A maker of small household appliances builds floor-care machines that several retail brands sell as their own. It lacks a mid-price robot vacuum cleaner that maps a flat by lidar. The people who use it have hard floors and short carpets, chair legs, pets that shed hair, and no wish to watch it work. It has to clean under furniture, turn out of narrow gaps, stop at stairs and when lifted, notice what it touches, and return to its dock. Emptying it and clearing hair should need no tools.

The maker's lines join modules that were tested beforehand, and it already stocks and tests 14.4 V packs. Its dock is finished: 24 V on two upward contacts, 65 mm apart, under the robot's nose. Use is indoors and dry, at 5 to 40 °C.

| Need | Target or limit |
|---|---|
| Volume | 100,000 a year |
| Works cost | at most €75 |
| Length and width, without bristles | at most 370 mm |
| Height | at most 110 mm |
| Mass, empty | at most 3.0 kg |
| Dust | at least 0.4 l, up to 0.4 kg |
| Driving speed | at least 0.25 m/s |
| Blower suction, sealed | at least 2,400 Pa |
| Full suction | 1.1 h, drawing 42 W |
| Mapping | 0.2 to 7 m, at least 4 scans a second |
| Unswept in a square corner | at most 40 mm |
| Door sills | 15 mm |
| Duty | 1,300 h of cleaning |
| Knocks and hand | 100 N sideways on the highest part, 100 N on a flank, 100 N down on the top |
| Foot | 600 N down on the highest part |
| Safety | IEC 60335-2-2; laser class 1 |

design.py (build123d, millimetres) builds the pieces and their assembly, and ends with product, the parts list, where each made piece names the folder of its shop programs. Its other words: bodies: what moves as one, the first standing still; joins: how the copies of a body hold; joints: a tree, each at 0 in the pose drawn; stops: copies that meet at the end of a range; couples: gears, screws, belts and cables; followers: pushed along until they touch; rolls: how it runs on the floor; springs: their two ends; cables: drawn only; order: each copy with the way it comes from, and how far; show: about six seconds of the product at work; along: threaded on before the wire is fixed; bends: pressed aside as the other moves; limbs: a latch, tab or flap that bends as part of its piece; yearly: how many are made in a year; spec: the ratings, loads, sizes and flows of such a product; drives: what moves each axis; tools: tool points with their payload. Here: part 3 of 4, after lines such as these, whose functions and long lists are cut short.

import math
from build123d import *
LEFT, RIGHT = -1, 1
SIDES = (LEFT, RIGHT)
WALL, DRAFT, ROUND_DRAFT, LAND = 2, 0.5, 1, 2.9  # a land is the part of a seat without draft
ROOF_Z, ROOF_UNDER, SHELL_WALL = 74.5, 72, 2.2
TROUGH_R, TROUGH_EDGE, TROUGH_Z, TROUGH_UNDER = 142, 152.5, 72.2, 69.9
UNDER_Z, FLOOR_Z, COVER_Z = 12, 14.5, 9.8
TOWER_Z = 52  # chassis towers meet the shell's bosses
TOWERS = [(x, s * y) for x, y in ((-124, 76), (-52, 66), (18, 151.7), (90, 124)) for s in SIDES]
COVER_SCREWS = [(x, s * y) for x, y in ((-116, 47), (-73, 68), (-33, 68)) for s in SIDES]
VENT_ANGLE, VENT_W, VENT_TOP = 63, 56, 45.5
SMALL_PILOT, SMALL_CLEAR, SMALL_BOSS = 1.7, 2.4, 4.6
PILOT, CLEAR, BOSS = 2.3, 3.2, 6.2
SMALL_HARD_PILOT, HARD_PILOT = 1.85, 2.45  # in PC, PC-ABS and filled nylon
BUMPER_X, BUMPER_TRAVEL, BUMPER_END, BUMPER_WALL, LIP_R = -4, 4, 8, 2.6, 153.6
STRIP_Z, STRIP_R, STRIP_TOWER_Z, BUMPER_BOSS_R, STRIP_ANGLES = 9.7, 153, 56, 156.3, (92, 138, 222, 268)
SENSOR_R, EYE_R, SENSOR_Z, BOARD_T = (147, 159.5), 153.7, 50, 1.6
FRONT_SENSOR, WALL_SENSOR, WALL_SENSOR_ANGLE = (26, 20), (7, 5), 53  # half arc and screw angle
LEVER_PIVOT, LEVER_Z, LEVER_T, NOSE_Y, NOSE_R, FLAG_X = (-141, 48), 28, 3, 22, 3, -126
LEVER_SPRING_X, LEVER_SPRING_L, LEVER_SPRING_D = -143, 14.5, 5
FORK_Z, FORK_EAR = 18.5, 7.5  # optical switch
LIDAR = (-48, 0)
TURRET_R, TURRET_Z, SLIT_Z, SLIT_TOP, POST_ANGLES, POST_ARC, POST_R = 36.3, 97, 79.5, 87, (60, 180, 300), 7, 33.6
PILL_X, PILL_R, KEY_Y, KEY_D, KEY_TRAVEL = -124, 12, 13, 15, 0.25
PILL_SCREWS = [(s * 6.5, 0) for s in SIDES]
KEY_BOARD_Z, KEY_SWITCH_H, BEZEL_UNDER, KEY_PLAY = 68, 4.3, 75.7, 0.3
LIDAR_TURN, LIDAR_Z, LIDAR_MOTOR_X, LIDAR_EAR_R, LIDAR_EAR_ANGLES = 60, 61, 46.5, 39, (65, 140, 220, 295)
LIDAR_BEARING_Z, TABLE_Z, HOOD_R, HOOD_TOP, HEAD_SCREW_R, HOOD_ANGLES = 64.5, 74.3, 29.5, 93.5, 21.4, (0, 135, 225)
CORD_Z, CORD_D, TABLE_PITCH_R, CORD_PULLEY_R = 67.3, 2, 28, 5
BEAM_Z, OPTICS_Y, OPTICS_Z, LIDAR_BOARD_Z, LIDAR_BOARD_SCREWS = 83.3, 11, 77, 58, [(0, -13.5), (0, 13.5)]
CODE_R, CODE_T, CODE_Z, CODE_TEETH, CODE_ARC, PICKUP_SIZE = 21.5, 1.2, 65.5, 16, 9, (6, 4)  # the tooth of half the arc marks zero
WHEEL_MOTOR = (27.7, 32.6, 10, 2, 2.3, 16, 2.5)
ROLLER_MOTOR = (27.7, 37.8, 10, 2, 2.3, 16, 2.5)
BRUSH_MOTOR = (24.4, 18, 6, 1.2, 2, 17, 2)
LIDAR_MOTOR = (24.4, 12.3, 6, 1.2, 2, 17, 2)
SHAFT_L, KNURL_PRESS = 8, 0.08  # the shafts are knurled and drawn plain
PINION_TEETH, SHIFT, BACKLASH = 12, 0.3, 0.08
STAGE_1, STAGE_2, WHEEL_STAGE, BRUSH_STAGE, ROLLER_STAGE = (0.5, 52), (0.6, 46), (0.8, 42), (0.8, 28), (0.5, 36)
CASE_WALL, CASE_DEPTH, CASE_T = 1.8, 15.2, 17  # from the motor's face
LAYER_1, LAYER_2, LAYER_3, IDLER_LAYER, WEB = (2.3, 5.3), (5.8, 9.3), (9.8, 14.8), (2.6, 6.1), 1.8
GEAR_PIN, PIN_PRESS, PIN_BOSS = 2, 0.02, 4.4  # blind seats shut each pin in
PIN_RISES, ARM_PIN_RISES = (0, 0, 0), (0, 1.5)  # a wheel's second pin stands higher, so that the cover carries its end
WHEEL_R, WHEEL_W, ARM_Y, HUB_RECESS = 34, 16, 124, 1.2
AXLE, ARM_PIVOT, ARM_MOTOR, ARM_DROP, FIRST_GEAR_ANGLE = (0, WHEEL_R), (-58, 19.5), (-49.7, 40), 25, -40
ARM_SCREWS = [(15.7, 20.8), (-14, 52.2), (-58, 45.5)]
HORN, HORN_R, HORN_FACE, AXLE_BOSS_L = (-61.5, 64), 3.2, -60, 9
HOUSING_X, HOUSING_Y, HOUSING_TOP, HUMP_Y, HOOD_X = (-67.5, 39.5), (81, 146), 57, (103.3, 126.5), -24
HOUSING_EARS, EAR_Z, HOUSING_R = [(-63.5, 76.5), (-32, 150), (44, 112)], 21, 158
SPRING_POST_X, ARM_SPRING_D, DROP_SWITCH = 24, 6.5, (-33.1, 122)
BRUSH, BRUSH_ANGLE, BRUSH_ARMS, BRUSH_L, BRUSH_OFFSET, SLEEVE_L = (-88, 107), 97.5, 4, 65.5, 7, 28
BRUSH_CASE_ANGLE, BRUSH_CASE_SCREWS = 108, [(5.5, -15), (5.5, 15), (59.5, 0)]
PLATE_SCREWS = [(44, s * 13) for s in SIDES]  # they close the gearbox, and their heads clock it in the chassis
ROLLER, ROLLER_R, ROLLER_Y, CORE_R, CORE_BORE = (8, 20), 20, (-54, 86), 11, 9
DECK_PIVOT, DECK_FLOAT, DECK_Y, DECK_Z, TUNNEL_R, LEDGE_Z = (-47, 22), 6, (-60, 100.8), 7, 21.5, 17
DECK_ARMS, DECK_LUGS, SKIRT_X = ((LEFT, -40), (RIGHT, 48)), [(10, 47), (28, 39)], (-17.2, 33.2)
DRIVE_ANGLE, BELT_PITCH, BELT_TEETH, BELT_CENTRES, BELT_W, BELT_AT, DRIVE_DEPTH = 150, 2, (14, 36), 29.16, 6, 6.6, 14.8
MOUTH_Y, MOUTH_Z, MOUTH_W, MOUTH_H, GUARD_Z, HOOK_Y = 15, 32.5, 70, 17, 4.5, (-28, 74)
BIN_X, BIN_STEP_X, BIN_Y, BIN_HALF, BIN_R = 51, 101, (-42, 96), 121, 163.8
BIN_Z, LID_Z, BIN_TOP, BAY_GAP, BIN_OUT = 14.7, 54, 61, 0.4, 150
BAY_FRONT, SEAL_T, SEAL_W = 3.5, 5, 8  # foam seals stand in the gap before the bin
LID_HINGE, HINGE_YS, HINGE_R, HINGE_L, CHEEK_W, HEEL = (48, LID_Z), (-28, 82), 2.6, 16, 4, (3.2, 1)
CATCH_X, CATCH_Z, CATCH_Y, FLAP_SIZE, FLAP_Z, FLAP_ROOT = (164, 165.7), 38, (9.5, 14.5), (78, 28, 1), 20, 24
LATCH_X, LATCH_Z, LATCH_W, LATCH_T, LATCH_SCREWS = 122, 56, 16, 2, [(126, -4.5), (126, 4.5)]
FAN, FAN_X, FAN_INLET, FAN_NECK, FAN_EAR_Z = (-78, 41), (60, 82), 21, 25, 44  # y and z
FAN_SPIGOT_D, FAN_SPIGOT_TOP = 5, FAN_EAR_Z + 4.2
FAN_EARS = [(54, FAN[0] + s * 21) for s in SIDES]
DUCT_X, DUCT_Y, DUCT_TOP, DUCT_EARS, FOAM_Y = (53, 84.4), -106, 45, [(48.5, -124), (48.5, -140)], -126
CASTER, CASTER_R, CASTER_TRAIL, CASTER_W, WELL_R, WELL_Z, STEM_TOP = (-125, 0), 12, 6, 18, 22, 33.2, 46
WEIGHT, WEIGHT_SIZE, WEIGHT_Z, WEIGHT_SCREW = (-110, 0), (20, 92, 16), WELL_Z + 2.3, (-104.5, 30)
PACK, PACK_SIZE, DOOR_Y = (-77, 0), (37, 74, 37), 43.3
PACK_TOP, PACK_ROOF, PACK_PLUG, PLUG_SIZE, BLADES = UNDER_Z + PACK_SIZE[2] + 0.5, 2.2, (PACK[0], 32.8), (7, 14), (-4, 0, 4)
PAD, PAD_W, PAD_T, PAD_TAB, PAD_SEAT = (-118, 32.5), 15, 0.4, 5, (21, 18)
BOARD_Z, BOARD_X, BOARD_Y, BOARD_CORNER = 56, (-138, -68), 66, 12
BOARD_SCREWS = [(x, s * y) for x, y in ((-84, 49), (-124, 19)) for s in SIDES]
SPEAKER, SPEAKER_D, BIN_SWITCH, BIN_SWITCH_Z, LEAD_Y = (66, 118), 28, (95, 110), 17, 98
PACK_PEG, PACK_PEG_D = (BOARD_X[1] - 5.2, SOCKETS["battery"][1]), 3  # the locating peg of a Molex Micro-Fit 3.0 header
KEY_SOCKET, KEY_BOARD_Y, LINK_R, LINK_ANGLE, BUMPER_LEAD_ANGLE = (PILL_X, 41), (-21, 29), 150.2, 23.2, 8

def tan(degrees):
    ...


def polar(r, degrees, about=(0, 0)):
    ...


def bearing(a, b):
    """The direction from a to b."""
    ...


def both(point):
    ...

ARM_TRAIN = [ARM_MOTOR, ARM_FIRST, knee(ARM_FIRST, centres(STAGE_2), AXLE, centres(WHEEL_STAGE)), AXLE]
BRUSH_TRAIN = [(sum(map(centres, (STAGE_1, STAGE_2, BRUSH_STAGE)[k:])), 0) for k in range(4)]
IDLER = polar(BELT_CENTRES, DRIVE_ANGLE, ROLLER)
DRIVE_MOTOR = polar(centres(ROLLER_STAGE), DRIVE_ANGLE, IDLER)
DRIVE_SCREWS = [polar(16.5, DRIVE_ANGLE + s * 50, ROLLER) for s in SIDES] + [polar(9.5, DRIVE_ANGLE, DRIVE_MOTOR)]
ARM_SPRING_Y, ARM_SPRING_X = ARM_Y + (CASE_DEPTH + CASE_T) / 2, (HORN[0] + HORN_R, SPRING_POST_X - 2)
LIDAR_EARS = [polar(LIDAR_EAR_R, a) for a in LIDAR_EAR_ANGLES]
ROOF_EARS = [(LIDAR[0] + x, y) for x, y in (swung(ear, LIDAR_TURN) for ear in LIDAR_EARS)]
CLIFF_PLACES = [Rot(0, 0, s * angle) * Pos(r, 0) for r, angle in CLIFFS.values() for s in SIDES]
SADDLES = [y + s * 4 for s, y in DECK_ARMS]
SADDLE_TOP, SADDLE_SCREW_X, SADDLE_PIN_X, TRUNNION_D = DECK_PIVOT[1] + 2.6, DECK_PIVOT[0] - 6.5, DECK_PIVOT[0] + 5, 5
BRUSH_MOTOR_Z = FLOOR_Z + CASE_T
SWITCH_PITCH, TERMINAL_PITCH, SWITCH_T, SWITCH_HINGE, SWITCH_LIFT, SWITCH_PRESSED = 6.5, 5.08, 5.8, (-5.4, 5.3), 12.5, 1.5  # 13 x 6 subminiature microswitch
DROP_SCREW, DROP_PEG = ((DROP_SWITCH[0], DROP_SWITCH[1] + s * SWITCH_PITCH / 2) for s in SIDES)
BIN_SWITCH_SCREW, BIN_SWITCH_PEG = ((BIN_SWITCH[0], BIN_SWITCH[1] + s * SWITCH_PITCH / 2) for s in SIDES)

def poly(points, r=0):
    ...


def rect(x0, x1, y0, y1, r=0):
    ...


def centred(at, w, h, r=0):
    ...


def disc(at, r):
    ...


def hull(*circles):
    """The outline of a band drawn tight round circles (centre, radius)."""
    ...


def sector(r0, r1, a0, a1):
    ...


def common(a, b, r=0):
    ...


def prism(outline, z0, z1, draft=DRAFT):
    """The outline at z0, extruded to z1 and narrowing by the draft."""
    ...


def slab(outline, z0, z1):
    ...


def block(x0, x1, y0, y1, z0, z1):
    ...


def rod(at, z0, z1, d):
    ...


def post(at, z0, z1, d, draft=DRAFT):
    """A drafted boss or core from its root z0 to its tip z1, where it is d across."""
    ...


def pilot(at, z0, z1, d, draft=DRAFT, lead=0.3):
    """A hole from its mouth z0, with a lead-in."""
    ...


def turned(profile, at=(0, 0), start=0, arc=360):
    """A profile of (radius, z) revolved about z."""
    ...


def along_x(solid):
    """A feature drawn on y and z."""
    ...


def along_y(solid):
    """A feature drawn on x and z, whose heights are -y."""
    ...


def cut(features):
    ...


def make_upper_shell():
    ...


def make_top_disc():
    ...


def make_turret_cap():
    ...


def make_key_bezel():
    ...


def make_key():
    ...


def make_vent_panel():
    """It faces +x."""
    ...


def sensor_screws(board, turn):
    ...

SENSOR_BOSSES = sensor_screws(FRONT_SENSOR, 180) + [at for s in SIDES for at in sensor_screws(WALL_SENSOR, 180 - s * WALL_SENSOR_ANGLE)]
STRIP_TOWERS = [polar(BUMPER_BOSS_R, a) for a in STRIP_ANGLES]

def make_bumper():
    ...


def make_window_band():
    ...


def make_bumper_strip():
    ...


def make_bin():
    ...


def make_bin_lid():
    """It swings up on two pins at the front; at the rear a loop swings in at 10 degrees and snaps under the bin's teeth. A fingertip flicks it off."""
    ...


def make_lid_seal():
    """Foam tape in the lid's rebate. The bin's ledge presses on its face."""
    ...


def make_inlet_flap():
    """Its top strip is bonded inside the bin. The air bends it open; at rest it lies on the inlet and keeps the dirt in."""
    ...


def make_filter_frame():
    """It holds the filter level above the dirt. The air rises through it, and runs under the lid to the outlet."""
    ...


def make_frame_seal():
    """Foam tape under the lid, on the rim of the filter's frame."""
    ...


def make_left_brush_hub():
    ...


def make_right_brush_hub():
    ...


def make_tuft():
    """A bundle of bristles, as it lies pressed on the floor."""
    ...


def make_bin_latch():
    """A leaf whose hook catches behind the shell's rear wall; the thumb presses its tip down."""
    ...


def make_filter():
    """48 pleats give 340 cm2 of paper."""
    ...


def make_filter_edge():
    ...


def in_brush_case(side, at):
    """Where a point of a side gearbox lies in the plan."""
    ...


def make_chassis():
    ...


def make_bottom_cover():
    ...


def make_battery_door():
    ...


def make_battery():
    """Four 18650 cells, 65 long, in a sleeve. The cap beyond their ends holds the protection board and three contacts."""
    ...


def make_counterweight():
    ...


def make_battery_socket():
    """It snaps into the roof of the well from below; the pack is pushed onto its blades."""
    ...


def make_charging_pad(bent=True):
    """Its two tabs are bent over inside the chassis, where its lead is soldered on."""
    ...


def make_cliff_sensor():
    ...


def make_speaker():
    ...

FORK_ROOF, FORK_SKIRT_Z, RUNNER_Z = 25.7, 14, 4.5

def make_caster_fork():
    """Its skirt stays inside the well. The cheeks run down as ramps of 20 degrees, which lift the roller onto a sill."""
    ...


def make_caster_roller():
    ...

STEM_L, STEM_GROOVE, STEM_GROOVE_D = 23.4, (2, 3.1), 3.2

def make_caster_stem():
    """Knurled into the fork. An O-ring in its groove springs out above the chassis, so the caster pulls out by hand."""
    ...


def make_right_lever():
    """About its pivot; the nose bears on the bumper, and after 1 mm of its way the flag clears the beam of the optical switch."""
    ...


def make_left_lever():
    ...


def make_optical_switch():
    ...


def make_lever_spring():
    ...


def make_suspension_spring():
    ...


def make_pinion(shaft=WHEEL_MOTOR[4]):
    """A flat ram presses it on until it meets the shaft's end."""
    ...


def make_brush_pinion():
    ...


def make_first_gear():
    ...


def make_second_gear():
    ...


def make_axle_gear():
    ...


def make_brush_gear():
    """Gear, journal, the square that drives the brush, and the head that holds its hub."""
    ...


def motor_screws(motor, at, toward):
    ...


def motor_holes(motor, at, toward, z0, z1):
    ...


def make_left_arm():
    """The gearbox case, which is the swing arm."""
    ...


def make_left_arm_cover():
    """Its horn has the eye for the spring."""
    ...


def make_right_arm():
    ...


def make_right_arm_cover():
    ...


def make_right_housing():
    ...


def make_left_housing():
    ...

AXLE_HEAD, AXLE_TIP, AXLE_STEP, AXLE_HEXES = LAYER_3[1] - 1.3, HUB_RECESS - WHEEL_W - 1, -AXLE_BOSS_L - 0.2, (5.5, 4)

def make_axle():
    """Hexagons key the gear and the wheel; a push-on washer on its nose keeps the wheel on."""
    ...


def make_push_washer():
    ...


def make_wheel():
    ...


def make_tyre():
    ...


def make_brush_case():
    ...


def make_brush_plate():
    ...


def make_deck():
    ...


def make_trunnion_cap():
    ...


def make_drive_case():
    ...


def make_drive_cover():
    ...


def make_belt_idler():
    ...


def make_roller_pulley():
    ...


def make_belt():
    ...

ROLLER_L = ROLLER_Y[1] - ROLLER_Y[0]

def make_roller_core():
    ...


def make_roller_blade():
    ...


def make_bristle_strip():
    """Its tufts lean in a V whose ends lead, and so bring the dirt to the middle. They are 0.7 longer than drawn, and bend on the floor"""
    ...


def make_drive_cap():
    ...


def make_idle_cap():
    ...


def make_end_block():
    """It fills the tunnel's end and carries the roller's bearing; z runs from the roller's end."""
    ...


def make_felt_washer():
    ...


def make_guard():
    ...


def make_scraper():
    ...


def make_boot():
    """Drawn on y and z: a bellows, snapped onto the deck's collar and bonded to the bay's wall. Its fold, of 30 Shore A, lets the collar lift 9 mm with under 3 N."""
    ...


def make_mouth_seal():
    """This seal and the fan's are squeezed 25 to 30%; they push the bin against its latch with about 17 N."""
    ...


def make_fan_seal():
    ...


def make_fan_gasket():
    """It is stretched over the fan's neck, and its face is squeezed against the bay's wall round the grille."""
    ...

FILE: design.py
def make_fan_housing():
    """Volute, inlet neck and brushless motor, about the fan's axis."""
    x0, x1 = FAN_X
    low, snout, ear = FLOOR_Z + 1 - FAN[1], DUCT_Y - 4 - FAN[0], FAN_EAR_Z - FAN[1]

    def volute(inset):
        return [hull(((0, 0), 23.5 - inset), ((2.5, -1), 23.4 - inset), ((0, low + 23), 23 - inset)),
            rect(snout - inset, 0, low + inset, low + 19.5 - inset)]

    with BuildPart() as fan:
        add([slab(outline, x0, x1) for outline in volute(0)] + [rod((0, 0), x1, 90, FAN_NECK), rod((0, 0), 47, x0, 28),
            block(-9, 9, -6, 17, 45.4, 47)])
        add(along_y(slab(rect(-26.5, 26.5, 48.5, x0, 1), ear, ear + 2.5)).moved(Pos(0, 2 * ear + 2.5)))
        cut([slab(outline, x0 + 1.5, x1 - 1.5) for outline in volute(1.5)] + [rod((0, 0), x1 - 2, 90, FAN_INLET), rod((0, 0), 50, x0 + 2, 3.06)])
        cut([along_y(rod((y - FAN[0], x), -10, 10, 7)) for x, y in FAN_EARS])
    return fan.part


def make_impeller():
    x0, x1 = FAN_X
    with BuildPart() as impeller:
        add(turned([(0, 50.1), (1.5, 50.1), (1.5, x0 + 2.2), (20.5, x0 + 2.2), (20.5, x0 + 3.4), (6, x0 + 4), (2, x0 + 10), (0, x0 + 10)]))
        with PolarLocations(0, 9):
            add(slab(sector(13, 14, 20, 85).moved(Pos(7.5, -5.5)), x0 + 3, x1 - 3.2))
        add(turned([(11, x1 - 3.2), (20.5, x1 - 3.2), (20.5, x1 - 2.2), (11, x1 - 2.2)]))
    return impeller.part


def make_fan_mount():
    with BuildPart() as grommet:
        add(turned([(FAN_SPIGOT_D / 2, -2), (5, -2), (5, 0), (3.5, 0), (3.5, 2.5), (5, 2.5), (5, 4.5), (FAN_SPIGOT_D / 2, 4.5)]))
    return grommet.part


def duct_ears():
    return [hull((at, 2.8), ((DUCT_X[0], at[1]), 3)) for at in DUCT_EARS]


def duct_blank():
    return prism(common(rect(*DUCT_X, DUCT_Y, -170), disc((0, 0), 159), 1), FLOOR_Z, DUCT_TOP)


def make_exhaust_duct():
    x0, x1 = DUCT_X
    with BuildPart() as duct:
        add([duct_blank()] + [slab(ear, FLOOR_Z + 5, FLOOR_Z + 5 + WALL) for ear in duct_ears()])
        cut([prism(rect(x0 + WALL, x1 - WALL, DUCT_Y - WALL, -170), FLOOR_Z, DUCT_TOP - WALL),
            prism(rect(FAN_X[0] - 0.5, x1 - WALL, DUCT_Y + 1, DUCT_Y - 5), FLOOR_Z, FLOOR_Z + 21)])
        add([prism(rect(x, x + s * 3.2, y - 0.8, y + 0.8), DUCT_TOP - 1, FLOOR_Z + 0.5) for x, s in ((x0 + 1, 1), (x1 - 1, -1))
            for y in (FOAM_Y - 0.7, FOAM_Y + 6.7)])  # ribs that hold the foam
        cut([rod(at, FLOOR_Z, DUCT_TOP, SMALL_CLEAR) for at in DUCT_EARS])
    return duct.part


FOAM_SIZE = (DUCT_X[1] - DUCT_X[0] - 2 * WALL, DUCT_TOP - WALL - FLOOR_Z, 6)


def make_exhaust_foam():
    with BuildPart() as foam:
        add(slab(centred((0, 0), *FOAM_SIZE[:2], 0.5), 0, FOAM_SIZE[2]))
    return foam.part


# ---------------------------------------------------------------- lidar
def make_lidar_base():
    motor, top = (LIDAR_MOTOR_X, 0), LIDAR_Z + WALL
    with BuildPart() as base:
        add([prism(hull(((0, 0), 33), (motor, 14.5)), LIDAR_Z, TROUGH_UNDER - 0.2, ROUND_DRAFT)] + [slab(hull((at, 4.2), ((0, 0), 12)), LIDAR_Z, top)
            for at in LIDAR_EARS])
        cut(prism(hull(((0, 0), 31.3), (motor, 12.8)), TROUGH_UNDER - 0.2, top, ROUND_DRAFT))
        # spigot for a 6804 bearing; both rings are bonded, since a moulded seat cannot hold a press fit
        add(turned([(8.2, top), (11.6, top), (11.5, LIDAR_BEARING_Z), (9.96, LIDAR_BEARING_Z),
                    (9.86, LIDAR_BEARING_Z + 6.5), (9.6, LIDAR_BEARING_Z + 7), (8.35, LIDAR_BEARING_Z + 7)]))
        add([rod(at, LIDAR_BOARD_Z, LIDAR_Z, SMALL_BOSS) for at in LIDAR_BOARD_SCREWS])
        cut(motor_holes(LIDAR_MOTOR, motor, (0, 0), LIDAR_Z, top) + [rod(at, LIDAR_Z, top, CLEAR) for at in LIDAR_EARS]
            + [rod((0, 0), LIDAR_Z, top, 7), slab(centred((CODE_R, 0), PICKUP_SIZE[0] + 0.3, PICKUP_SIZE[1] + 0.3), LIDAR_Z, top)])
        cut([rod(at, LIDAR_BOARD_Z, top, SMALL_HARD_PILOT) for at in LIDAR_BOARD_SCREWS])
    return base.part


def cord_groove(r, flange):
    return [(r + flange, CORD_Z - 1.6), (r - CORD_D / 2, CORD_Z - 0.5), (r - CORD_D / 2, CORD_Z + 0.5), (r + flange, CORD_Z + 1.6)]


def make_turntable():
    under, seat, r = TABLE_Z - WALL, LIDAR_BEARING_Z + 7, TABLE_PITCH_R
    optics = both((0, HEAD_SCREW_R))
    with BuildPart() as table:
        add(turned([(2, under), (14.5, under), (14.6, seat), (16.05, seat), (16.15, LIDAR_BEARING_Z + 0.4), (16.4, LIDAR_BEARING_Z),
            (17.8, LIDAR_BEARING_Z), (17.9, under),
                    (r - 2.9, under), (r - 2.8, LIDAR_BEARING_Z + 0.3), (r + 0.8, LIDAR_BEARING_Z + 0.3), *cord_groove(r, 0.8), (r + 0.8, under),
                        (HOOD_R, under), (HOOD_R, TABLE_Z), (2, TABLE_Z)]))
        add([post(at, TABLE_Z, OPTICS_Z, SMALL_BOSS, ROUND_DRAFT) for at in optics])
        # the code ring, whose teeth run through the angle sensor
        arcs = [(360 * (k + 0.5) / CODE_TEETH - CODE_ARC / 2, CODE_ARC if k else CODE_ARC / 2) for k in range(CODE_TEETH)]
        add([prism(sector(CODE_R - CODE_T / 2, CODE_R + CODE_T / 2, a, a + arc), under, CODE_Z) for a, arc in arcs])
        cut([pilot(at, OPTICS_Z, under, SMALL_HARD_PILOT + 0.05, ROUND_DRAFT, 0.2) for at in optics]
            + [rod(polar(HEAD_SCREW_R, a), under, TABLE_Z, SMALL_CLEAR) for a in HOOD_ANGLES])
    return table.part


def hood_room():
    return post((0, 0), TABLE_Z, HOOD_TOP - 1.6, 2 * HOOD_R - 4.4, 1.5)


def make_lidar_hood():
    with BuildPart() as hood:
        add(post((0, 0), TABLE_Z, HOOD_TOP, 2 * HOOD_R - 1.2, 1.5))
        fillet(hood.edges().group_by(Axis.Z)[-1], 1.5)
        cut(hood_room())
        add([post(polar(HEAD_SCREW_R, a), HOOD_TOP - 1, TABLE_Z, SMALL_BOSS) for a in HOOD_ANGLES])
        cut([pilot(polar(HEAD_SCREW_R, a), TABLE_Z, TABLE_Z + 14, SMALL_HARD_PILOT) for a in HOOD_ANGLES]
            + [along_x(rod((s * OPTICS_Y, BEAM_Z), 20, 35, 9)) for s in SIDES])
    return hood.part


def make_cord_pulley():
    z0, z1, r = CORD_Z - 2.4, CORD_Z + 2.4, CORD_PULLEY_R
    bore = (LIDAR_MOTOR[4] - KNURL_PRESS) / 2
    with BuildPart() as wheel:
        add(turned([(bore, z0), (r + 0.7, z0), *cord_groove(r, 0.7), (r + 0.7, z1), (bore, z1)]))
    return wheel.part


def make_cord():
    """A round belt round both pulleys."""
    path = hull(((0, 0), TABLE_PITCH_R), ((LIDAR_MOTOR_X, 0), CORD_PULLEY_R)).outer_wire().moved(Pos(0, 0, CORD_Z))
    with BuildPart() as cord:
        with BuildSketch(Plane(origin=path @ 0, z_dir=path % 0)):
            Circle(CORD_D / 2)
        sweep(path=path)
    return cord.part


def make_range_finder():
    """Laser, lens and image sensor board of a triangulating range finder."""
    with BuildPart() as optics:
        add([block(-4, 10, -17, 17, OPTICS_Z, BEAM_Z + 6), slab(hull(*((at, 3) for at in both((0, HEAD_SCREW_R)))), OPTICS_Z, OPTICS_Z + WALL),
            block(-5.6, -4, -15, 15, TABLE_Z + 1, BEAM_Z + 7)])
        add([along_x(rod((s * OPTICS_Y, BEAM_Z), 10, 21, d)) for s, d in zip(SIDES, (7, 10))])
        cut([rod(at, OPTICS_Z, OPTICS_Z + WALL, SMALL_CLEAR) for at in both((0, HEAD_SCREW_R))] + [along_x(rod((s * OPTICS_Y, BEAM_Z), 19.5, 21, d))
            for s, d in zip(SIDES, (4, 7))])
    return optics.part


def make_coil(height=5):
    with BuildPart() as coil:
        add(turned([(4.5, 0), (7.9, 0), (7.9, height), (4.5, height)]))
    return coil.part


def make_lidar_driver():
    with BuildPart() as driver:
        add([slab(centred((0, 0), 24, 33, 3), -BOARD_T, 0), slab(rect(0, CODE_R + 4.5, -5, 5, 1), -BOARD_T, 0), block(-5, 5, -5, 5, 0, 1.5)])
        add([block(s * 7.5, s * 12, -5, 5, -BOARD_T - 3, -BOARD_T) for s in SIDES])  # two sockets
        cut([rod(at, -BOARD_T, 0, SMALL_CLEAR) for at in LIDAR_BOARD_SCREWS])
    return driver.part


def make_angle_sensor():
    """An optical fork. It stands on the driver and reaches through the base's floor; its beam crosses 1.5 under its top."""
    slot = CODE_Z - 0.8 - LIDAR_BOARD_Z
    with BuildPart() as fork:
        add(slab(centred((0, 0), *PICKUP_SIZE), 0, slot + 4))
        cut(slab(centred((0, 0), 2.6, 5), slot, slot + 4))
    return fork.part


# ---------------------------------------------------------------- circuit boards
def make_board(outline, holes, d):
    with BuildPart() as board:
        add(slab(outline, 0, BOARD_T))
        cut([rod(at, 0, BOARD_T, d) for at in holes])
    return board.part


def make_main_board():
    (x0, x1), y, corner = BOARD_X, BOARD_Y, BOARD_CORNER
    with BuildPart() as board:
        add(make_board(poly([(x0 + corner, -y), (x1, -y), (x1, y), (x0 + corner, y), (x0, y - corner), (x0, corner - y)]), BOARD_SCREWS, CLEAR))
        cut(rod(PACK_PEG, 0, BOARD_T, PACK_PEG_D))
        # nothing lies under the heads of the lidar's screws
        cut([slab(hull((ROOF_EARS[0], 4), ((x1 + 4, ROOF_EARS[0][1]), 4)), 0, BOARD_T), rod(ROOF_EARS[1], 0, BOARD_T, 8)])
    return board.part


def make_key_board():
    return make_board(rect(-11, 11, *KEY_BOARD_Y, 2), PILL_SCREWS, SMALL_CLEAR)


def make_bumper_board(size=FRONT_SENSOR):
    return make_board(sector(*SENSOR_R, -size[0], size[0]), sensor_screws(size, 0), SMALL_CLEAR)


def make_wall_board():
    return make_bumper_board(WALL_SENSOR)


# ---------------------------------------------------------------- standard parts
def make_motor(size, encoder=False):
    d, length, boss, boss_h, shaft, pitch, thread = size
    with BuildPart() as motor:
        add(rod((0, 0), 3 - length, 0, d))
        fillet(motor.edges().group_by(Axis.Z)[-1], 0.9)
        add([rod((0, 0), -length, 3 - length, d - 1), rod((0, 0), 0, boss_h, boss)])
        if encoder:  # Hall board and the cup over its magnet
            add([rod((0, 0), -length - 2.5, -length, 12), rod((0, 0), -length - 3.7, -length - 2.5, d - 1),
                rod((0, 0), -length - 6, -length - 3.7, 15)])
        else:
            add([rod((0, 0), -length - 1.3, -length, boss)] + [block(s * d / 3 - 0.2, s * d / 3 + 0.2, -1.3, 1.3, -length - 2.5, -length)
                for s in SIDES])
        cut([rod((0, 0), -6, boss_h, shaft + 0.04)] + [rod((s * pitch / 2, 0), -4, 0, thread) for s in SIDES])
    return motor.part


def make_motor_shaft(size):
    with BuildPart() as shaft:
        add(rod((0, 0), -5.9, SHAFT_L, size[4]))
        chamfer(shaft.edges().group_by(Axis.Z)[-1], 0.2)
    return shaft.part


def make_microswitch():
    with BuildPart() as switch:
        add([block(-6.4, 6.4, -1.5, 5, 0, SWITCH_T)] + [block(x - 0.25, x + 0.25, -5, -1.5, 2.3, 3.5) for x in (-TERMINAL_PITCH, 0, TERMINAL_PITCH)])
        cut([rod((s * SWITCH_PITCH / 2, 0), 0, SWITCH_T, 2) for s in SIDES] + [rod(SWITCH_HINGE, 1.2, 4.6, 1.3)])
    return switch.part


def make_microswitch_lever():
    with BuildPart() as lever:
        add([rod((0, 0), 1.3, 4.5, 1.2), block(0, 10.8, -0.15, 0.15, 1.3, 4.5)])
    return lever.part


def make_key_switch():
    with BuildPart() as switch:
        add(block(-3, 3, -3, 3, 0, 3.5))
        cut([rod((0, 0), 2.4, 3.5, 3.6), rod((0, 0), 2.4 - KEY_TRAVEL, 3, 4.6)])
    return switch.part


def make_key_switch_plunger():
    with BuildPart() as plunger:
        add([rod((0, 0), 2.4, KEY_SWITCH_H, 3.5), rod((0, 0), 2.4, 3, 4.5)])
    return plunger.part


def make_screw(d, length, tapping=True):
    """Pan head with a cross recess; a thread-forming screw has a point."""
    head, high = (1.9 * d, 0.83 * d) if tapping else (2 * d, 0.82 * d)
    tip = [(0.1 * d, -length), (d / 2, 0.8 * d - length)] if tapping else [(0.38 * d, -length), (d / 2, 0.12 * d - length)]
    with BuildPart() as screw:
        add(turned([(0, -length), *tip, (d / 2, 0), (head / 2, 0), (head / 2, 0.5 * high), (0.32 * head, high), (0, high)]))
        with PolarLocations(0, 2, angular_range=180):
            cut(block(-0.5 * d, 0.5 * d, -0.1 * d, 0.1 * d, 0.5 * high, high))
    return screw.part


def make_pin(d, length):
    with BuildPart() as pin:
        add(rod((0, 0), 0, length, d))
        chamfer(pin.edges().filter_by(GeomType.CIRCLE), 0.1 * d)
    return pin.part


def make_o_ring(bore, cord):
    with BuildPart() as ring:
        Torus((bore + cord) / 2, cord / 2)
    return ring.part


def make_ring(bore, outside, length):
    """A bush, a washer or a bearing's ring."""
    with BuildPart() as ring:
        Cylinder(outside / 2, length, align=(Align.CENTER, Align.CENTER, Align.MIN))
        Hole(bore / 2)
    return ring.part


# ---------------------------------------------------------------- places
FLIP = Rot(180, 0, 0)
BUMPER_AT = Pos(BUMPER_X, 0)
LIDAR_AT = Pos(*LIDAR) * Rot(0, 0, LIDAR_TURN)
FAN_AT = Pos(0, *FAN) * Plane.YZ.location
ROLLER_AT = Pos(ROLLER[0], ROLLER_Y[0], ROLLER[1]) * Rot(-90, 0, 0)
PLUG_AT = Pos(*PACK_PLUG, PACK_TOP) * Rot(0, 0, -90)
FLAP_AT = Pos(BIN_X + WALL + (LID_Z - FLAP_Z) * tan(DRAFT), MOUTH_Y, FLAP_Z) * Rot(0, -DRAFT, 0) * Plane.YZ.location
BIN_SWITCH_AT = Pos(*BIN_SWITCH, BIN_SWITCH_Z) * Rot(0, 0, -90)


def on_arm(side, at=(0, 0), depth=0, angle=0):
    return Pos(at[0], side * (ARM_Y + depth), at[1]) * Rot(-side * 90, 0, 0) * Rot(0, 0, -side * angle)


def on_brush_case(side, at=(0, 0), depth=0, angle=0):
    return Pos(BRUSH[0], side * BRUSH[1], BRUSH_MOTOR_Z) * Rot(0, 0, -side * BRUSH_CASE_ANGLE) * FLIP * Pos(*at, depth) * Rot(0, 0, angle)


def on_deck(at=(0, 0), depth=0, angle=0):
    return Pos(at[0], DECK_Y[0] - depth, at[1]) * Rot(90, 0, 0) * Rot(0, 0, angle)


def on_roller_end(depth):
    return Pos(ROLLER[0], ROLLER_Y[1] + depth, ROLLER[1]) * Rot(-90, 0, 0)


def brush_at(side):
    return Pos(BRUSH[0], side * BRUSH[1]) * Rot(0, 0, side * BRUSH_ANGLE)


def drop_switch_at(side):
    upright = Pos(DROP_SWITCH[0], side * DROP_SWITCH[1], HOUSING_TOP) * Rot(0, 0, 90)
    return upright if side == RIGHT else upright * Pos(0, 0, SWITCH_T) * Rot(0, 180, 0)


def sensor_board_at(angle):
    return BUMPER_AT * Pos(0, 0, SENSOR_Z) * Rot(0, 0, angle) * FLIP


def meshed(train, stages, output=0):
    """The angle of each shaft of a train, so that teeth stand in gaps."""
    angles = [output]
    for a, b, (_, count) in zip(train[-2::-1], train[::-1], stages[::-1]):
        line = bearing(a, b)
        angles.insert(0, (line - (angles[0] - line - 180 - 180 / count) * count / PINION_TEETH) % 360)
    return angles


WHEEL_STAGES, BRUSH_STAGES = (STAGE_1, STAGE_2, WHEEL_STAGE), (STAGE_1, STAGE_2, BRUSH_STAGE)
ARM_ANGLES, DRIVE_ANGLES = meshed(ARM_TRAIN, WHEEL_STAGES), meshed([DRIVE_MOTOR, IDLER], [ROLLER_STAGE])


def arm_shaft(side, k):
    return on_arm(side, ARM_TRAIN[k], 0, ARM_ANGLES[k])


def brush_shaft(side, k):
    return on_brush_case(side, BRUSH_TRAIN[k], 0, meshed(BRUSH_TRAIN, BRUSH_STAGES, -side * (BRUSH_ANGLE + BRUSH_CASE_ANGLE))[k])


def down(points, z, frame=Location()):
    return [frame * Pos(*at, z) for at in points]


def up(points, z, frame=Location()):
    return [frame * Pos(*at, z) * FLIP for at in points]


# Screws and pins: what they hold, their kind, and their places. The motors' screws are set with thread locker
HANDS = {LEFT: "left", RIGHT: "right"}
FIXINGS = {
    "shell": ("Screw 2.9x9.5", up(TOWERS, TOWER_Z - WALL)),
    "main board": ("Screw 2.9x9.5", down(BOARD_SCREWS, BOARD_Z + BOARD_T)),
    "housings": ("Screw 2.9x9.5", down([at for ear in HOUSING_EARS for at in both(ear)], EAR_Z + 2.5)),
    "lidar": ("Screw 2.9x9.5", up(LIDAR_EARS, LIDAR_Z, LIDAR_AT)),
    "weight": ("Screw 2.9x25", down(both(WEIGHT_SCREW), WEIGHT_Z + WEIGHT_SIZE[2])),
    "fan": ("Screw 2.2x8", down(FAN_EARS, FAN_SPIGOT_TOP + 0.5)),
    "bin switch": ("Screw 1.9x9.5", down([BIN_SWITCH_SCREW], BIN_SWITCH_Z + SWITCH_T)),
    "bottom cover": ("Screw 2.2x6.5", up(COVER_SCREWS, COVER_Z + 1.1)),
    "door": ("Screw 2.2x6.5", up(both((PACK[0], DOOR_Y)), COVER_Z + 1.1)),
    "duct": ("Screw 2.2x6.5", down(DUCT_EARS, FLOOR_Z + 5 + WALL)),
    "levers": ("Screw 2.2x6.5", down(both(LEVER_PIVOT), LEVER_Z + LEVER_T + 0.6)),
    "optical switches": ("Screw 2.2x6.5", down(both((FLAG_X, LEVER_PIVOT[1] + FORK_EAR)), FORK_Z + 1.8)),
    "latch": ("Screw 2.2x6.5", down(LATCH_SCREWS, LATCH_Z + LATCH_T)),
    "range finder": ("Screw 2.2x6.5", down(both((0, HEAD_SCREW_R)), OPTICS_Z + WALL, LIDAR_AT)),
    "lidar driver": ("Screw 2.2x6.5", up(LIDAR_BOARD_SCREWS, LIDAR_BOARD_Z - BOARD_T, LIDAR_AT)),
    "hood": ("Screw 2.2x8", up([polar(HEAD_SCREW_R, a) for a in HOOD_ANGLES], TABLE_Z - WALL, LIDAR_AT)),
    "trunnions": ("Screw 2.2x8", down([(SADDLE_SCREW_X, y) for y in SADDLES], SADDLE_TOP + WALL)),
    "drive case": ("Screw 2.2x8", [on_deck(at, WALL) for at in DECK_LUGS]),
    "drive cover": ("Screw 2.2x8", [on_deck(at, DRIVE_DEPTH + WALL) for at in DRIVE_SCREWS]),
    "key board": ("Screw 2.2x8", up(PILL_SCREWS, KEY_BOARD_Z - BOARD_T, Pos(PILL_X, 0))),
    "strip": ("Screw 2.2x8", up(STRIP_TOWERS, STRIP_TOWER_Z - 1.6, BUMPER_AT)),
    "sensor boards": ("Screw 2.2x8", up(SENSOR_BOSSES, SENSOR_Z - BOARD_T, BUMPER_AT)),
    "turret": ("Screw 2.2x9.5", up([polar(POST_R, a, LIDAR) for a in POST_ANGLES], ROOF_UNDER)),
    "side gearboxes": ("Screw 2.2x9.5", up([in_brush_case(s, at) for s in SIDES for at in BRUSH_CASE_SCREWS], UNDER_Z)),
    "roller motor": ("Screw M2.5x5", [on_deck(at, CASE_WALL) for at in motor_screws(ROLLER_MOTOR, DRIVE_MOTOR, IDLER)]),
    "lidar motor": ("Screw M2x4", down(motor_screws(LIDAR_MOTOR, (LIDAR_MOTOR_X, 0), (0, 0)), LIDAR_Z + WALL, LIDAR_AT)),
    "idler pin": ("Gear pin", [on_deck(IDLER)]),
}
for s, hand in HANDS.items():
    FIXINGS |= {
        f"{hand} drop switch": ("Screw 1.9x9.5", down([(DROP_SCREW[0], s * DROP_SCREW[1])], HOUSING_TOP + SWITCH_T)),
        f"{hand} arm cover": ("Screw 2.2x8", [on_arm(s, at, CASE_T) for at in ARM_SCREWS]),
        f"{hand} wheel motor": ("Screw M2.5x5", [on_arm(s, at, CASE_WALL) for at in motor_screws(WHEEL_MOTOR, *ARM_TRAIN[:2])]),
        f"{hand} gearbox plate": ("Screw 2.2x8", [on_brush_case(s, at, CASE_T) for at in PLATE_SCREWS]),
        f"{hand} brush motor": ("Screw M2x4", [on_brush_case(s, at, CASE_WALL) for at in motor_screws(BRUSH_MOTOR, *BRUSH_TRAIN[:2])]),
        f"{hand} arm pins": ("Gear pin", [on_arm(s, at, rise) for at, rise in zip(ARM_TRAIN[1:3], ARM_PIN_RISES)]),
        f"{hand} case pins": ("Gear pin", [on_brush_case(s, at) for at in BRUSH_TRAIN[1:]]),
    }


def places(kind):
    return [place for name, found in FIXINGS.values() if name == kind for place in found]


def fixings(*uses):
    """The copies' names for these uses."""
    names, count = [], {}
    for use, (kind, found) in FIXINGS.items():
        before = count.get(kind, 0)
        count[kind] = before + len(found)
        names += [f"{kind}-{before + k + 1}" for k in range(len(found)) if use in uses]
    return names


def copies(piece, place_list):
    return [place * piece for place in place_list]


if __name__ == "__main__":
    assembly = Compound(children=[
        Location() * make_chassis(),  # Chassis-1
        Location() * make_bottom_cover(),  # Bottom cover-1
        Location() * make_battery_door(),  # Battery door-1
        Location() * make_upper_shell(),  # Upper shell-1
        Location() * make_top_disc(),  # Top disc-1
        *copies(make_vent_panel(), [Rot(0, 0, s * VENT_ANGLE) for s in SIDES]),  # Vent panel
        Pos(*LIDAR) * make_turret_cap(),  # Turret cap-1
        Pos(PILL_X, 0) * make_key_bezel(),  # Key bezel-1
        *copies(make_key(), down(both((PILL_X, KEY_Y)), 0)),  # Key
        Pos(PILL_X, 0, KEY_BOARD_Z - BOARD_T) * make_key_board(),  # Key board-1
        *copies(make_key_switch(), down(both((PILL_X, KEY_Y)), KEY_BOARD_Z)),  # Key switch
        *copies(make_key_switch_plunger(), down(both((PILL_X, KEY_Y)), KEY_BOARD_Z)),  # Key switch plunger
        BUMPER_AT * make_bumper(),  # Bumper-1
        BUMPER_AT * make_window_band(),  # Window band-1
        BUMPER_AT * make_bumper_strip(),  # Bumper strip-1
        sensor_board_at(180) * make_bumper_board(),  # Bumper board-1
        *copies(make_wall_board(), [sensor_board_at(180 - s * WALL_SENSOR_ANGLE) for s in SIDES]),  # Wall sensor board
        Pos(LEVER_PIVOT[0], -LEVER_PIVOT[1], LEVER_Z) * make_left_lever(),  # Left bumper lever-1
        Pos(*LEVER_PIVOT, LEVER_Z) * make_right_lever(),  # Right bumper lever-1
        *copies(make_lever_spring(), [Pos(LEVER_SPRING_X, s * NOSE_Y, LEVER_Z + LEVER_T / 2) * Rot(0, -90, 0) for s in SIDES]),  # Bumper spring
        *copies(make_ring(2.7, 6, 0.5), down(both(LEVER_PIVOT), LEVER_Z + LEVER_T + 0.1)),  # Lever washer
        *copies(make_optical_switch(), [Pos(FLAG_X, s * LEVER_PIVOT[1], FORK_Z) * Rot(0, 0, 90 - s * 90) for s in SIDES]),  # Optical switch
        *copies(make_cliff_sensor(), CLIFF_PLACES),  # Cliff sensor
        Pos(0, 0, BOARD_Z) * make_main_board(),  # Main board-1
        Pos(*PACK, UNDER_Z) * make_battery(),  # Battery-1
        PLUG_AT * make_battery_socket(),  # Battery socket-1
        Pos(*WEIGHT, WEIGHT_Z) * make_counterweight(),  # Counterweight-1
        *copies(make_charging_pad(), down(both(PAD), COVER_Z - PAD_T)),  # Charging pad
        Pos(*SPEAKER, FLOOR_Z + 1) * make_speaker(),  # Speaker-1
        Pos(*CASTER) * make_caster_fork(),  # Caster fork-1
        Pos(*CASTER, FORK_ROOF + STEM_L) * FLIP * make_caster_stem(),  # Caster stem-1
        Pos(*CASTER, FORK_ROOF + STEM_L - sum(STEM_GROOVE) / 2) * make_o_ring(STEM_GROOVE_D, 0.8),  # Caster ring-1
        Pos(CASTER[0] + CASTER_TRAIL, 0, CASTER_R) * Rot(90, 0, 0) * make_caster_roller(),  # Caster roller-1
        Pos(CASTER[0] + CASTER_TRAIL, 12, CASTER_R) * Rot(90, 0, 0) * make_pin(3, 24),  # Caster axle-1
        Location() * make_left_housing(),  # Left wheel housing-1
        Location() * make_right_housing(),  # Right wheel housing-1
        on_arm(LEFT) * make_left_arm(),  # Left arm-1
        on_arm(RIGHT) * make_right_arm(),  # Right arm-1
        on_arm(LEFT) * make_left_arm_cover(),  # Left arm cover-1
        on_arm(RIGHT) * make_right_arm_cover(),  # Right arm cover-1
        *copies(make_pin(3, 65), [on_arm(s, ARM_PIVOT, HOUSING_Y[0] - ARM_Y) for s in SIDES]),  # Pivot pin

        *copies(make_suspension_spring(), [Pos(ARM_SPRING_X[0], s * ARM_SPRING_Y, HORN[1]) * Rot(0, 90, 0) for s in SIDES]),  # Suspension spring
        *copies(make_microswitch(), [*map(drop_switch_at, SIDES), BIN_SWITCH_AT]),  # Microswitch
        *copies(make_microswitch_lever(), [at * Pos(*SWITCH_HINGE) * Rot(0, 0, a) for at, a in (*((drop_switch_at(s), SWITCH_LIFT) for s in SIDES), (BIN_SWITCH_AT, SWITCH_PRESSED))]),  # Microswitch lever
        *copies(make_motor(WHEEL_MOTOR, True), [on_arm(s, ARM_MOTOR, 0, FIRST_GEAR_ANGLE + 90) for s in SIDES]),  # Wheel motor
        *copies(make_motor_shaft(WHEEL_MOTOR), [arm_shaft(s, 0) for s in SIDES]),  # Wheel motor shaft
        *copies(make_pinion(), [*(arm_shaft(s, 0) for s in SIDES), on_deck(DRIVE_MOTOR, 0, DRIVE_ANGLES[0])]),  # Pinion
        *copies(make_first_gear(), [shaft(s, 1) for shaft in (arm_shaft, brush_shaft) for s in SIDES]),  # First gear
        *copies(make_second_gear(), [shaft(s, 2) for shaft in (arm_shaft, brush_shaft) for s in SIDES]),  # Second gear
        *copies(make_axle_gear(), [arm_shaft(s, 3) for s in SIDES]),  # Axle gear
        *copies(make_axle(), [arm_shaft(s, 3) for s in SIDES]),  # Axle
        *copies(make_ring(5, 9, 5), [on_arm(s, AXLE, depth) for s in SIDES for depth in (-AXLE_BOSS_L, LAYER_3[0] - 5.2)]),  # Axle bush
        *copies(make_wheel(), [on_arm(s, AXLE, -WHEEL_W - 1) for s in SIDES]),  # Wheel
        *copies(make_tyre(), [on_arm(s, AXLE, -WHEEL_W - 1) for s in SIDES]),  # Tyre
        *copies(make_push_washer(), [on_arm(s, AXLE, AXLE_TIP) for s in SIDES]),  # Wheel retainer
        *copies(make_brush_case(), map(on_brush_case, SIDES)),  # Side gearbox case
        *copies(make_brush_plate(), map(on_brush_case, SIDES)),  # Side gearbox plate
        *copies(make_motor(BRUSH_MOTOR), [on_brush_case(s, BRUSH_TRAIN[0], 0, 90) for s in SIDES]),  # Brush motor
        *copies(make_motor_shaft(BRUSH_MOTOR), [brush_shaft(s, 0) for s in SIDES]),  # Brush motor shaft
        *copies(make_brush_pinion(), [brush_shaft(s, 0) for s in SIDES]),  # Brush pinion
        *copies(make_brush_gear(), [brush_shaft(s, 3) for s in SIDES]),  # Brush gear
        brush_at(LEFT) * make_left_brush_hub(),  # Left brush hub-1
        brush_at(RIGHT) * make_right_brush_hub(),  # Right brush hub-1
        *copies(make_tuft(), [brush_at(s) * Rot(0, 0, 360 * k / BRUSH_ARMS) * Pos(0, s * BRUSH_OFFSET) for s in SIDES for k in range(BRUSH_ARMS)]),  # Bristle tuft
        Location() * make_deck(),  # Brush deck-1
        *copies(make_trunnion_cap(), down([(DECK_PIVOT[0], y) for y in SADDLES], SADDLE_TOP)),  # Trunnion cap
        on_deck() * make_drive_case(),  # Drive case-1
        on_deck() * make_drive_cover(),  # Drive cover-1
        on_deck(DRIVE_MOTOR, 0, DRIVE_ANGLE + 90) * make_motor(ROLLER_MOTOR),  # Roller motor-1
        on_deck(DRIVE_MOTOR) * make_motor_shaft(ROLLER_MOTOR),  # Roller motor shaft-1
        on_deck(IDLER, 0, DRIVE_ANGLES[1]) * make_belt_idler(),  # Belt idler-1
        on_deck() * make_belt(),  # Roller belt-1
        on_deck(ROLLER) * make_roller_pulley(),  # Roller pulley-1
        on_deck(ROLLER, -0.2) * make_ring(8, 12, 6),  # Pulley bush-1
        on_deck(ROLLER, DRIVE_DEPTH + WALL - 10) * make_pin(3, 12),  # Pulley pin-1
        ROLLER_AT * make_roller_core(),  # Roller core-1
        *copies(make_roller_blade(), [ROLLER_AT * Rot(0, 0, a) for a in (0, 180)]),  # Roller blade
        *copies(make_bristle_strip(), [ROLLER_AT * Rot(0, 0, a) for a in (90, 270)]),  # Bristle strip
        ROLLER_AT * make_drive_cap(),  # Roller drive cap-1
        on_roller_end(0) * FLIP * make_idle_cap(),  # Roller idle cap-1
        on_roller_end(-4) * make_pin(3, 12),  # Roller pin-1
        on_roller_end(WALL + 0.2) * make_felt_washer(),  # Felt washer-1
        on_roller_end(0) * Rot(0, 0, 180) * Pos(-ROLLER[0], -ROLLER[1]) * make_end_block(),  # Roller end block-1
        on_roller_end(4) * make_ring(3, 4.3, 3),  # Roller bearing inner-1
        on_roller_end(4) * make_ring(4.5, 7, 3),  # Roller bearing outer-1
        Location() * make_guard(),  # Roller guard-1
        Pos(0, ROLLER_Y[1] - 0.3) * Rot(90, 0, 0) * make_scraper(),  # Scraper-1
        Plane.YZ.location * make_boot(),  # Suction boot-1
        Location() * make_bin(),  # Bin-1
        Location() * make_bin_lid(),  # Bin lid-1
        Location() * make_lid_seal(),  # Lid seal-1
        Location() * make_bin_latch(),  # Bin latch-1
        *copies(make_pin(2, HINGE_L), [Pos(LID_HINGE[0], y + HINGE_L / 2, LID_HINGE[1]) * Rot(90, 0, 0) for y in HINGE_YS]),  # Lid pin
        FLAP_AT * make_inlet_flap(),  # Inlet flap-1
        Location() * make_filter_frame(),  # Filter frame-1
        Location() * make_frame_seal(),  # Frame seal-1
        Location() * make_filter(),  # Filter-1
        Location() * make_filter_edge(),  # Filter edge-1
        FAN_AT * make_fan_gasket(),  # Fan gasket-1
        Pos(BIN_X - BAY_FRONT + 0.1, MOUTH_Y, MOUTH_Z) * Plane.YZ.location * make_mouth_seal(),  # Mouth seal-1
        Pos(BIN_STEP_X - BAY_FRONT + 0.05) * FAN_AT * make_fan_seal(),  # Fan seal-1
        FAN_AT * make_fan_housing(),  # Fan-1
        FAN_AT * make_impeller(),  # Fan impeller-1
        *copies(make_fan_mount(), down(FAN_EARS, FAN_EAR_Z)),  # Fan mount
        *copies(make_ring(3.2, 7, 0.5), down(FAN_EARS, FAN_SPIGOT_TOP)),  # Fan washer
        Location() * make_exhaust_duct(),  # Exhaust duct-1
        Pos(sum(DUCT_X) / 2, FOAM_Y, FLOOR_Z + FOAM_SIZE[1] / 2) * Rot(-90, 0, 0) * make_exhaust_foam(),  # Exhaust foam-1
        LIDAR_AT * make_lidar_base(),  # Lidar base-1
        LIDAR_AT * Pos(0, 0, LIDAR_BEARING_Z) * make_ring(20, 23.8, 7),  # Lidar bearing inner-1
        LIDAR_AT * Pos(0, 0, LIDAR_BEARING_Z) * make_ring(24, 32, 7),  # Lidar bearing outer-1
        LIDAR_AT * make_turntable(),  # Lidar turntable-1
        LIDAR_AT * make_range_finder(),  # Range finder-1
        LIDAR_AT * make_lidar_hood(),  # Lidar hood-1
        LIDAR_AT * Pos(0, 0, LIDAR_Z + WALL) * make_coil(),  # Lidar power coil-1
        LIDAR_AT * Pos(0, 0, TABLE_Z - WALL - 3.5) * make_coil(3.5),  # Lidar pickup coil-1
        LIDAR_AT * Pos(0, 0, LIDAR_BOARD_Z) * make_lidar_driver(),  # Lidar driver-1
        LIDAR_AT * Pos(CODE_R, 0, LIDAR_BOARD_Z) * make_angle_sensor(),  # Angle sensor-1
        LIDAR_AT * Pos(LIDAR_MOTOR_X, 0, LIDAR_Z) * Rot(0, 0, 90) * make_motor(LIDAR_MOTOR),  # Lidar motor-1
        LIDAR_AT * Pos(LIDAR_MOTOR_X, 0, LIDAR_Z) * make_motor_shaft(LIDAR_MOTOR),  # Lidar motor shaft-1
        LIDAR_AT * Pos(LIDAR_MOTOR_X, 0) * make_cord_pulley(),  # Lidar pulley-1
        LIDAR_AT * make_cord(),  # Lidar belt-1
        *copies(make_pin(GEAR_PIN, 16), places("Gear pin")),  # Gear pin
        *copies(make_screw(2.2, 6.5), places("Screw 2.2x6.5")),  # Screw 2.2x6.5
        *copies(make_screw(2.2, 8), places("Screw 2.2x8")),  # Screw 2.2x8
        *copies(make_screw(2.2, 9.5), places("Screw 2.2x9.5")),  # Screw 2.2x9.5
        *copies(make_screw(2.9, 9.5), places("Screw 2.9x9.5")),  # Screw 2.9x9.5
        *copies(make_screw(2.9, 25), places("Screw 2.9x25")),  # Screw 2.9x25
        *copies(make_screw(1.9, 9.5), places("Screw 1.9x9.5")),  # Screw 1.9x9.5
        *copies(make_screw(2, 4, False), places("Screw M2x4")),  # Screw M2x4
        *copies(make_screw(2.5, 5, False), places("Screw M2.5x5")),  # Screw M2.5x5
    ])


# ---------------------------------------------------------------- the product
X, Y, Z, FRONT, BELOW = [1, 0, 0], [0, 1, 0], [0, 0, 1], [-1, 0, 0], [0, 0, -1]
BLACK, GLOSS, WHITE, SMOKED, POM, NYLON = "#2b2b2e plastic", "#303034 gloss plastic", "white plastic", "#4a4c50 clear", "acetal (POM)", "PA6-GF30"


def made(*rows):
    return {name: {"folder": name.lower().replace(" ", "_"), "material": material, "finish": finish, **(more[0] if more else {})} for name, material,
        finish, *more in rows}


def bought(what, material, finish, grams, **more):
    return {"bought": what, "material": material, "finish": finish, "grams": grams, **more}


def motor_unit(name, what, size, grams):
    what += ", knurled shaft"
    threads = [{"male": False, "d": size[6], "pitch": {2: 0.4, 2.5: 0.45}[size[6]], "from": [s * size[5] / 2, 0, 0], "to": [s * size[5] / 2, 0, -4]}
        for s in SIDES]
    return {name: bought(what, "steel", "zinc steel", grams, threads=threads), f"{name} shaft": bought(what, "steel", "steel", 0.4)}


def one(*names):
    return [f"{name}-1" for name in names]


def some(name, *numbers):
    return [f"{name}-{n}" for n in numbers]


def spot(place):
    return [round(v, 3) for v in place.position]


def hinge(name, on, at, axis, **more):
    return {"name": name, "type": "hinge", "on": on, "moves": name, "at": spot(at) if isinstance(at, Location) else list(at), "axis": axis, **more}


def put(names, way=None, travel=40, **more):
    return {"put": [names] if isinstance(names, str) else names, **({"from": way, "travel": travel} if way else {}), **more}


def group(name, *steps):
    return {"group": name, "steps": list(steps)}


def motor_group(name, motor, n, pinion, way):
    return group(name, put([f"{motor}-{n}", f"{motor} shaft-{n}"]), put(pinion, way, 10))


FAN_UNIT = "brushless suction motor with impeller, volute, driver and speed signal, 14.4 V 22 W, 28000 rpm, 2700 Pa"
FILTER_UNIT = "pleated filter cartridge H11 with mesh prefilter and foam edge, 126 x 45 x 10"
SWITCH_UNIT, KEY_UNIT = "subminiature microswitch with lever, 13 x 6, 3 A", "tactile switch 6 x 6 x 4.3, SMD, 1.6 N"
pieces = made(
    ("Chassis", "ABS", BLACK), ("Bottom cover", "ABS", BLACK), ("Battery door", "ABS", BLACK), ("Upper shell", "PC-ABS", BLACK),
    ("Top disc", "PC", GLOSS),
    ("Vent panel", "PC-ABS", "#242426 plastic"), ("Turret cap", "PC-ABS", BLACK), ("Key bezel", "ABS", "#d8d8d8 paint"),
    ("Key", "ABS", "#d8d8d8 paint"),
    ("Bumper", "PC-ABS", BLACK), ("Window band", "PC", "#0a0a0b gloss plastic", {"flexible": True}), ("Bumper strip", "ABS", BLACK),
    ("Left bumper lever", POM, WHITE), ("Right bumper lever", POM, WHITE), ("Bumper spring", "stainless steel 304", "stainless steel"),
    ("Main board", "FR4", "green"), ("Key board", "FR4", "green"), ("Bumper board", "FR4", "green"), ("Wall sensor board", "FR4", "green"),
    ("Charging pad", "brass C260", "nickel", {"set": True}),
    ("Caster fork", POM, BLACK), ("Caster roller", "PA6", WHITE), ("Caster stem", "cold-heading steel C10C", "zinc steel"),
    ("Left wheel housing", "ABS", BLACK), ("Right wheel housing", "ABS", BLACK), ("Left arm", NYLON, BLACK), ("Right arm", NYLON, BLACK),
    ("Left arm cover", NYLON, BLACK), ("Right arm cover", NYLON, BLACK), ("Suspension spring", "stainless steel 304", "stainless steel"),
    ("Pinion", POM, BLACK), ("Brush pinion", POM, BLACK), ("First gear", POM, WHITE), ("Second gear", "PA6", "#e6dfc8 plastic"),
    ("Axle gear", POM, WHITE), ("Brush gear", POM, WHITE), ("Axle", "cold-heading steel C10C", "zinc steel"), ("Wheel", POM, BLACK),
    ("Tyre", "rubber NR", "dark grey rubber"),
    ("Side gearbox case", NYLON, BLACK), ("Side gearbox plate", NYLON, BLACK), ("Left brush hub", "TPU", "black plastic"),
    ("Right brush hub", "TPU", "black plastic"),
    ("Brush deck", NYLON, "dark grey plastic"), ("Trunnion cap", POM, WHITE), ("Drive case", NYLON, BLACK), ("Drive cover", NYLON, BLACK),
    ("Belt idler", POM, WHITE), ("Roller pulley", POM, WHITE),
    ("Roller core", "ABS", "grey plastic"), ("Roller blade", "rubber EPDM", "dark grey rubber"), ("Roller drive cap", "ABS", "grey plastic"),
    ("Roller idle cap", "ABS", "grey plastic"),
    ("Roller end block", "ABS", "grey plastic"), ("Felt washer", "felt", "grey felt"), ("Roller guard", "ABS", "dark grey plastic"),
    ("Scraper", "rubber EPDM", "black rubber"),
    ("Suction boot", "rubber EPDM", "black rubber"), ("Fan gasket", "rubber EPDM", "black rubber"), ("Exhaust duct", "ABS", BLACK),
    ("Exhaust foam", "foam", "black foam"),
    ("Mouth seal", "foam", "black foam"), ("Fan seal", "foam", "black foam"),
    ("Bin", "PC", SMOKED), ("Bin lid", "PC", SMOKED), ("Bin latch", POM, BLACK), ("Filter frame", "PC", SMOKED),
    ("Inlet flap", "rubber EPDM", "black rubber"), ("Counterweight", "mild steel S235", "zinc steel"),
    ("Lidar base", "PC-ABS", BLACK), ("Lidar turntable", "PC-ABS", BLACK), ("Lidar hood", "PC-ABS", "#161618 plastic"), ("Lidar pulley", POM, WHITE),
) | {
    **motor_unit("Wheel motor", "brushed DC motor 365 with Hall encoder, 14.4 V, 6000 rpm, 6 W", WHEEL_MOTOR, 68),
    **motor_unit("Roller motor", "brushed DC motor 385, 14.4 V, 10000 rpm, 10 W", ROLLER_MOTOR, 75),
    **motor_unit("Brush motor", "brushed DC motor 320, 14.4 V, 7000 rpm, 1.2 W", BRUSH_MOTOR, 28),
    **motor_unit("Lidar motor", "brushed spindle motor for a lidar, 24 mm can, 5 V, 2400 rpm, 0.3 W", LIDAR_MOTOR, 21.6),
    "Fan": bought(FAN_UNIT, "PBT-GF30", "black plastic", 125), "Fan impeller": bought(FAN_UNIT, "PBT-GF30", "grey plastic", 18),
    "Fan mount": bought("vibration mount of soft rubber, bore 5, groove 7 x 2.5, 10 across", "rubber", "black rubber", 0.4),
    "Battery": bought("lithium-ion pack 4S 18650, 14.4 V 3400 mAh, with protection board and thermistor", "lithium-ion cells", "blue plastic", 210),
    "Battery socket": bought("blade battery connector, 3 poles, 4 mm pitch, 7 A, snap-in", "PBT-GF30", "black plastic", 1.2),
    "Lid seal": bought("soft closed-cell foam tape 2 x 2, self-adhesive", "foam", "black foam", 0.4),
    "Frame seal": bought("soft closed-cell foam tape 3 x 3, self-adhesive", "foam", "black foam", 0.5),
    "Wheel retainer": bought("push-on retaining washer for a 3 mm shaft, 9.7 across", "spring steel", "blackened steel", 0.1),
    "Filter": bought(FILTER_UNIT, "paper", "white", 17), "Filter edge": bought(FILTER_UNIT, "foam", "black foam", 0.5),
    "Speaker": bought("mylar voice speaker, 28 mm, 8 ohm, 1 W", "steel", "zinc steel", 5.5),
    "Microswitch": bought(SWITCH_UNIT, "pbt", "black plastic", 0.5),
    "Microswitch lever": bought(SWITCH_UNIT, "stainless steel 301", "stainless steel", 0.1),
    "Key switch": bought(KEY_UNIT, "pbt", "black plastic", 0.2), "Key switch plunger": bought(KEY_UNIT, "pbt", "black plastic", 0.03),
    "Optical switch": bought("slotted optical switch, 3 mm gap, 3.3 V", "PC", "black plastic", 0.8),
    "Cliff sensor": bought("infrared reflex sensor module, snap-in, 3.3 V", "PC", "#301018 plastic", 1.5),
    "Range finder": bought("laser triangulation range finder, class 1, 0.15 to 8 m, 5 V 1 W", "zinc", "dark grey plastic", 32),
    "Lidar driver": bought("driver module of the range finder: coil supply, optical data link and encoder input, 5 V", "FR4", "green", 4),
    "Angle sensor": bought("slotted optical switch, 2.6 mm gap, raised, for a board, 5 V", "PC", "black plastic", 0.3),
    "Lidar power coil": bought("wireless power coil 16 x 5", "copper", "copper", 3),
    "Lidar pickup coil": bought("wireless power coil 16 x 3.5", "copper", "copper", 2),
    "Lidar belt": bought("round drive belt 2 mm, endless, 200 long at its centre line", "rubber", "black rubber", 0.8, flexible=True),
    "Roller belt": bought("timing belt round-tooth 2 mm, 6 wide, endless, 110 long, 55 teeth", "rubber", "black rubber", 0.8, flexible=True),
    "Bristle tuft": bought("nylon bristle bundle, 0.2 mm filament", "nylon bristle", "black", 0.35, flexible=True),
    "Bristle strip": bought(f"nylon strip brush on a T back, {ROLLER_L} long, 13.7 high", "nylon bristle", "black", 5, flexible=True),
    "Axle bush": bought("sintered bronze bush 5 x 9 x 5", "sintered bronze", "bronze", 1.5),
    "Pulley bush": bought("sintered bronze bush 8 x 12 x 6", "sintered bronze", "bronze", 2.6),
    **{f"{name} bearing {ring}": {"bought": f"BEARING {size}"} for name, size in (("Lidar", 6804), ("Roller", 683)) for ring in ("inner", "outer")},
    **{name: {"bought": f"ISO2338 {size}"} for name, size in (("Gear pin", "2x16"), ("Pulley pin", "3x12"))},
    # The knurl lies where each is pressed into plastic, and is drawn plain
    **{name: bought(f"knurled pin {d} x {length}, ground, knurled at one end", "steel", "steel", round(0.0061 * d**2 * length, 1))
        for name, d, length in (("Pivot pin", 3, 65), ("Caster axle", 3, 24), ("Roller pin", 3, 12), ("Lid pin", 2, HINGE_L))},
    **{f"Screw {size}": {"bought": f"TAPPING {size}"} for size in ("1.9x9.5", "2.2x6.5", "2.2x8", "2.2x9.5", "2.9x9.5", "2.9x25")},
    **{f"Screw {size}": {"bought": f"ISO7045 {size}"} for size in ("M2x4", "M2.5x5")},
    "Lever washer": {"bought": "ISO7089 M2.5"}, "Fan washer": {"bought": "ISO7089 M3"},
    "Caster ring": {"bought": "ORING 3.2x0.8"},  # a grip ring; it seals nothing
}

ROLLER_PARTS = one("Roller core", "Roller drive cap", "Roller idle cap", "Roller pin", "Roller bearing inner", "Roller pulley") + some("Roller blade",
    1, 2) + some("Bristle strip", 1, 2)
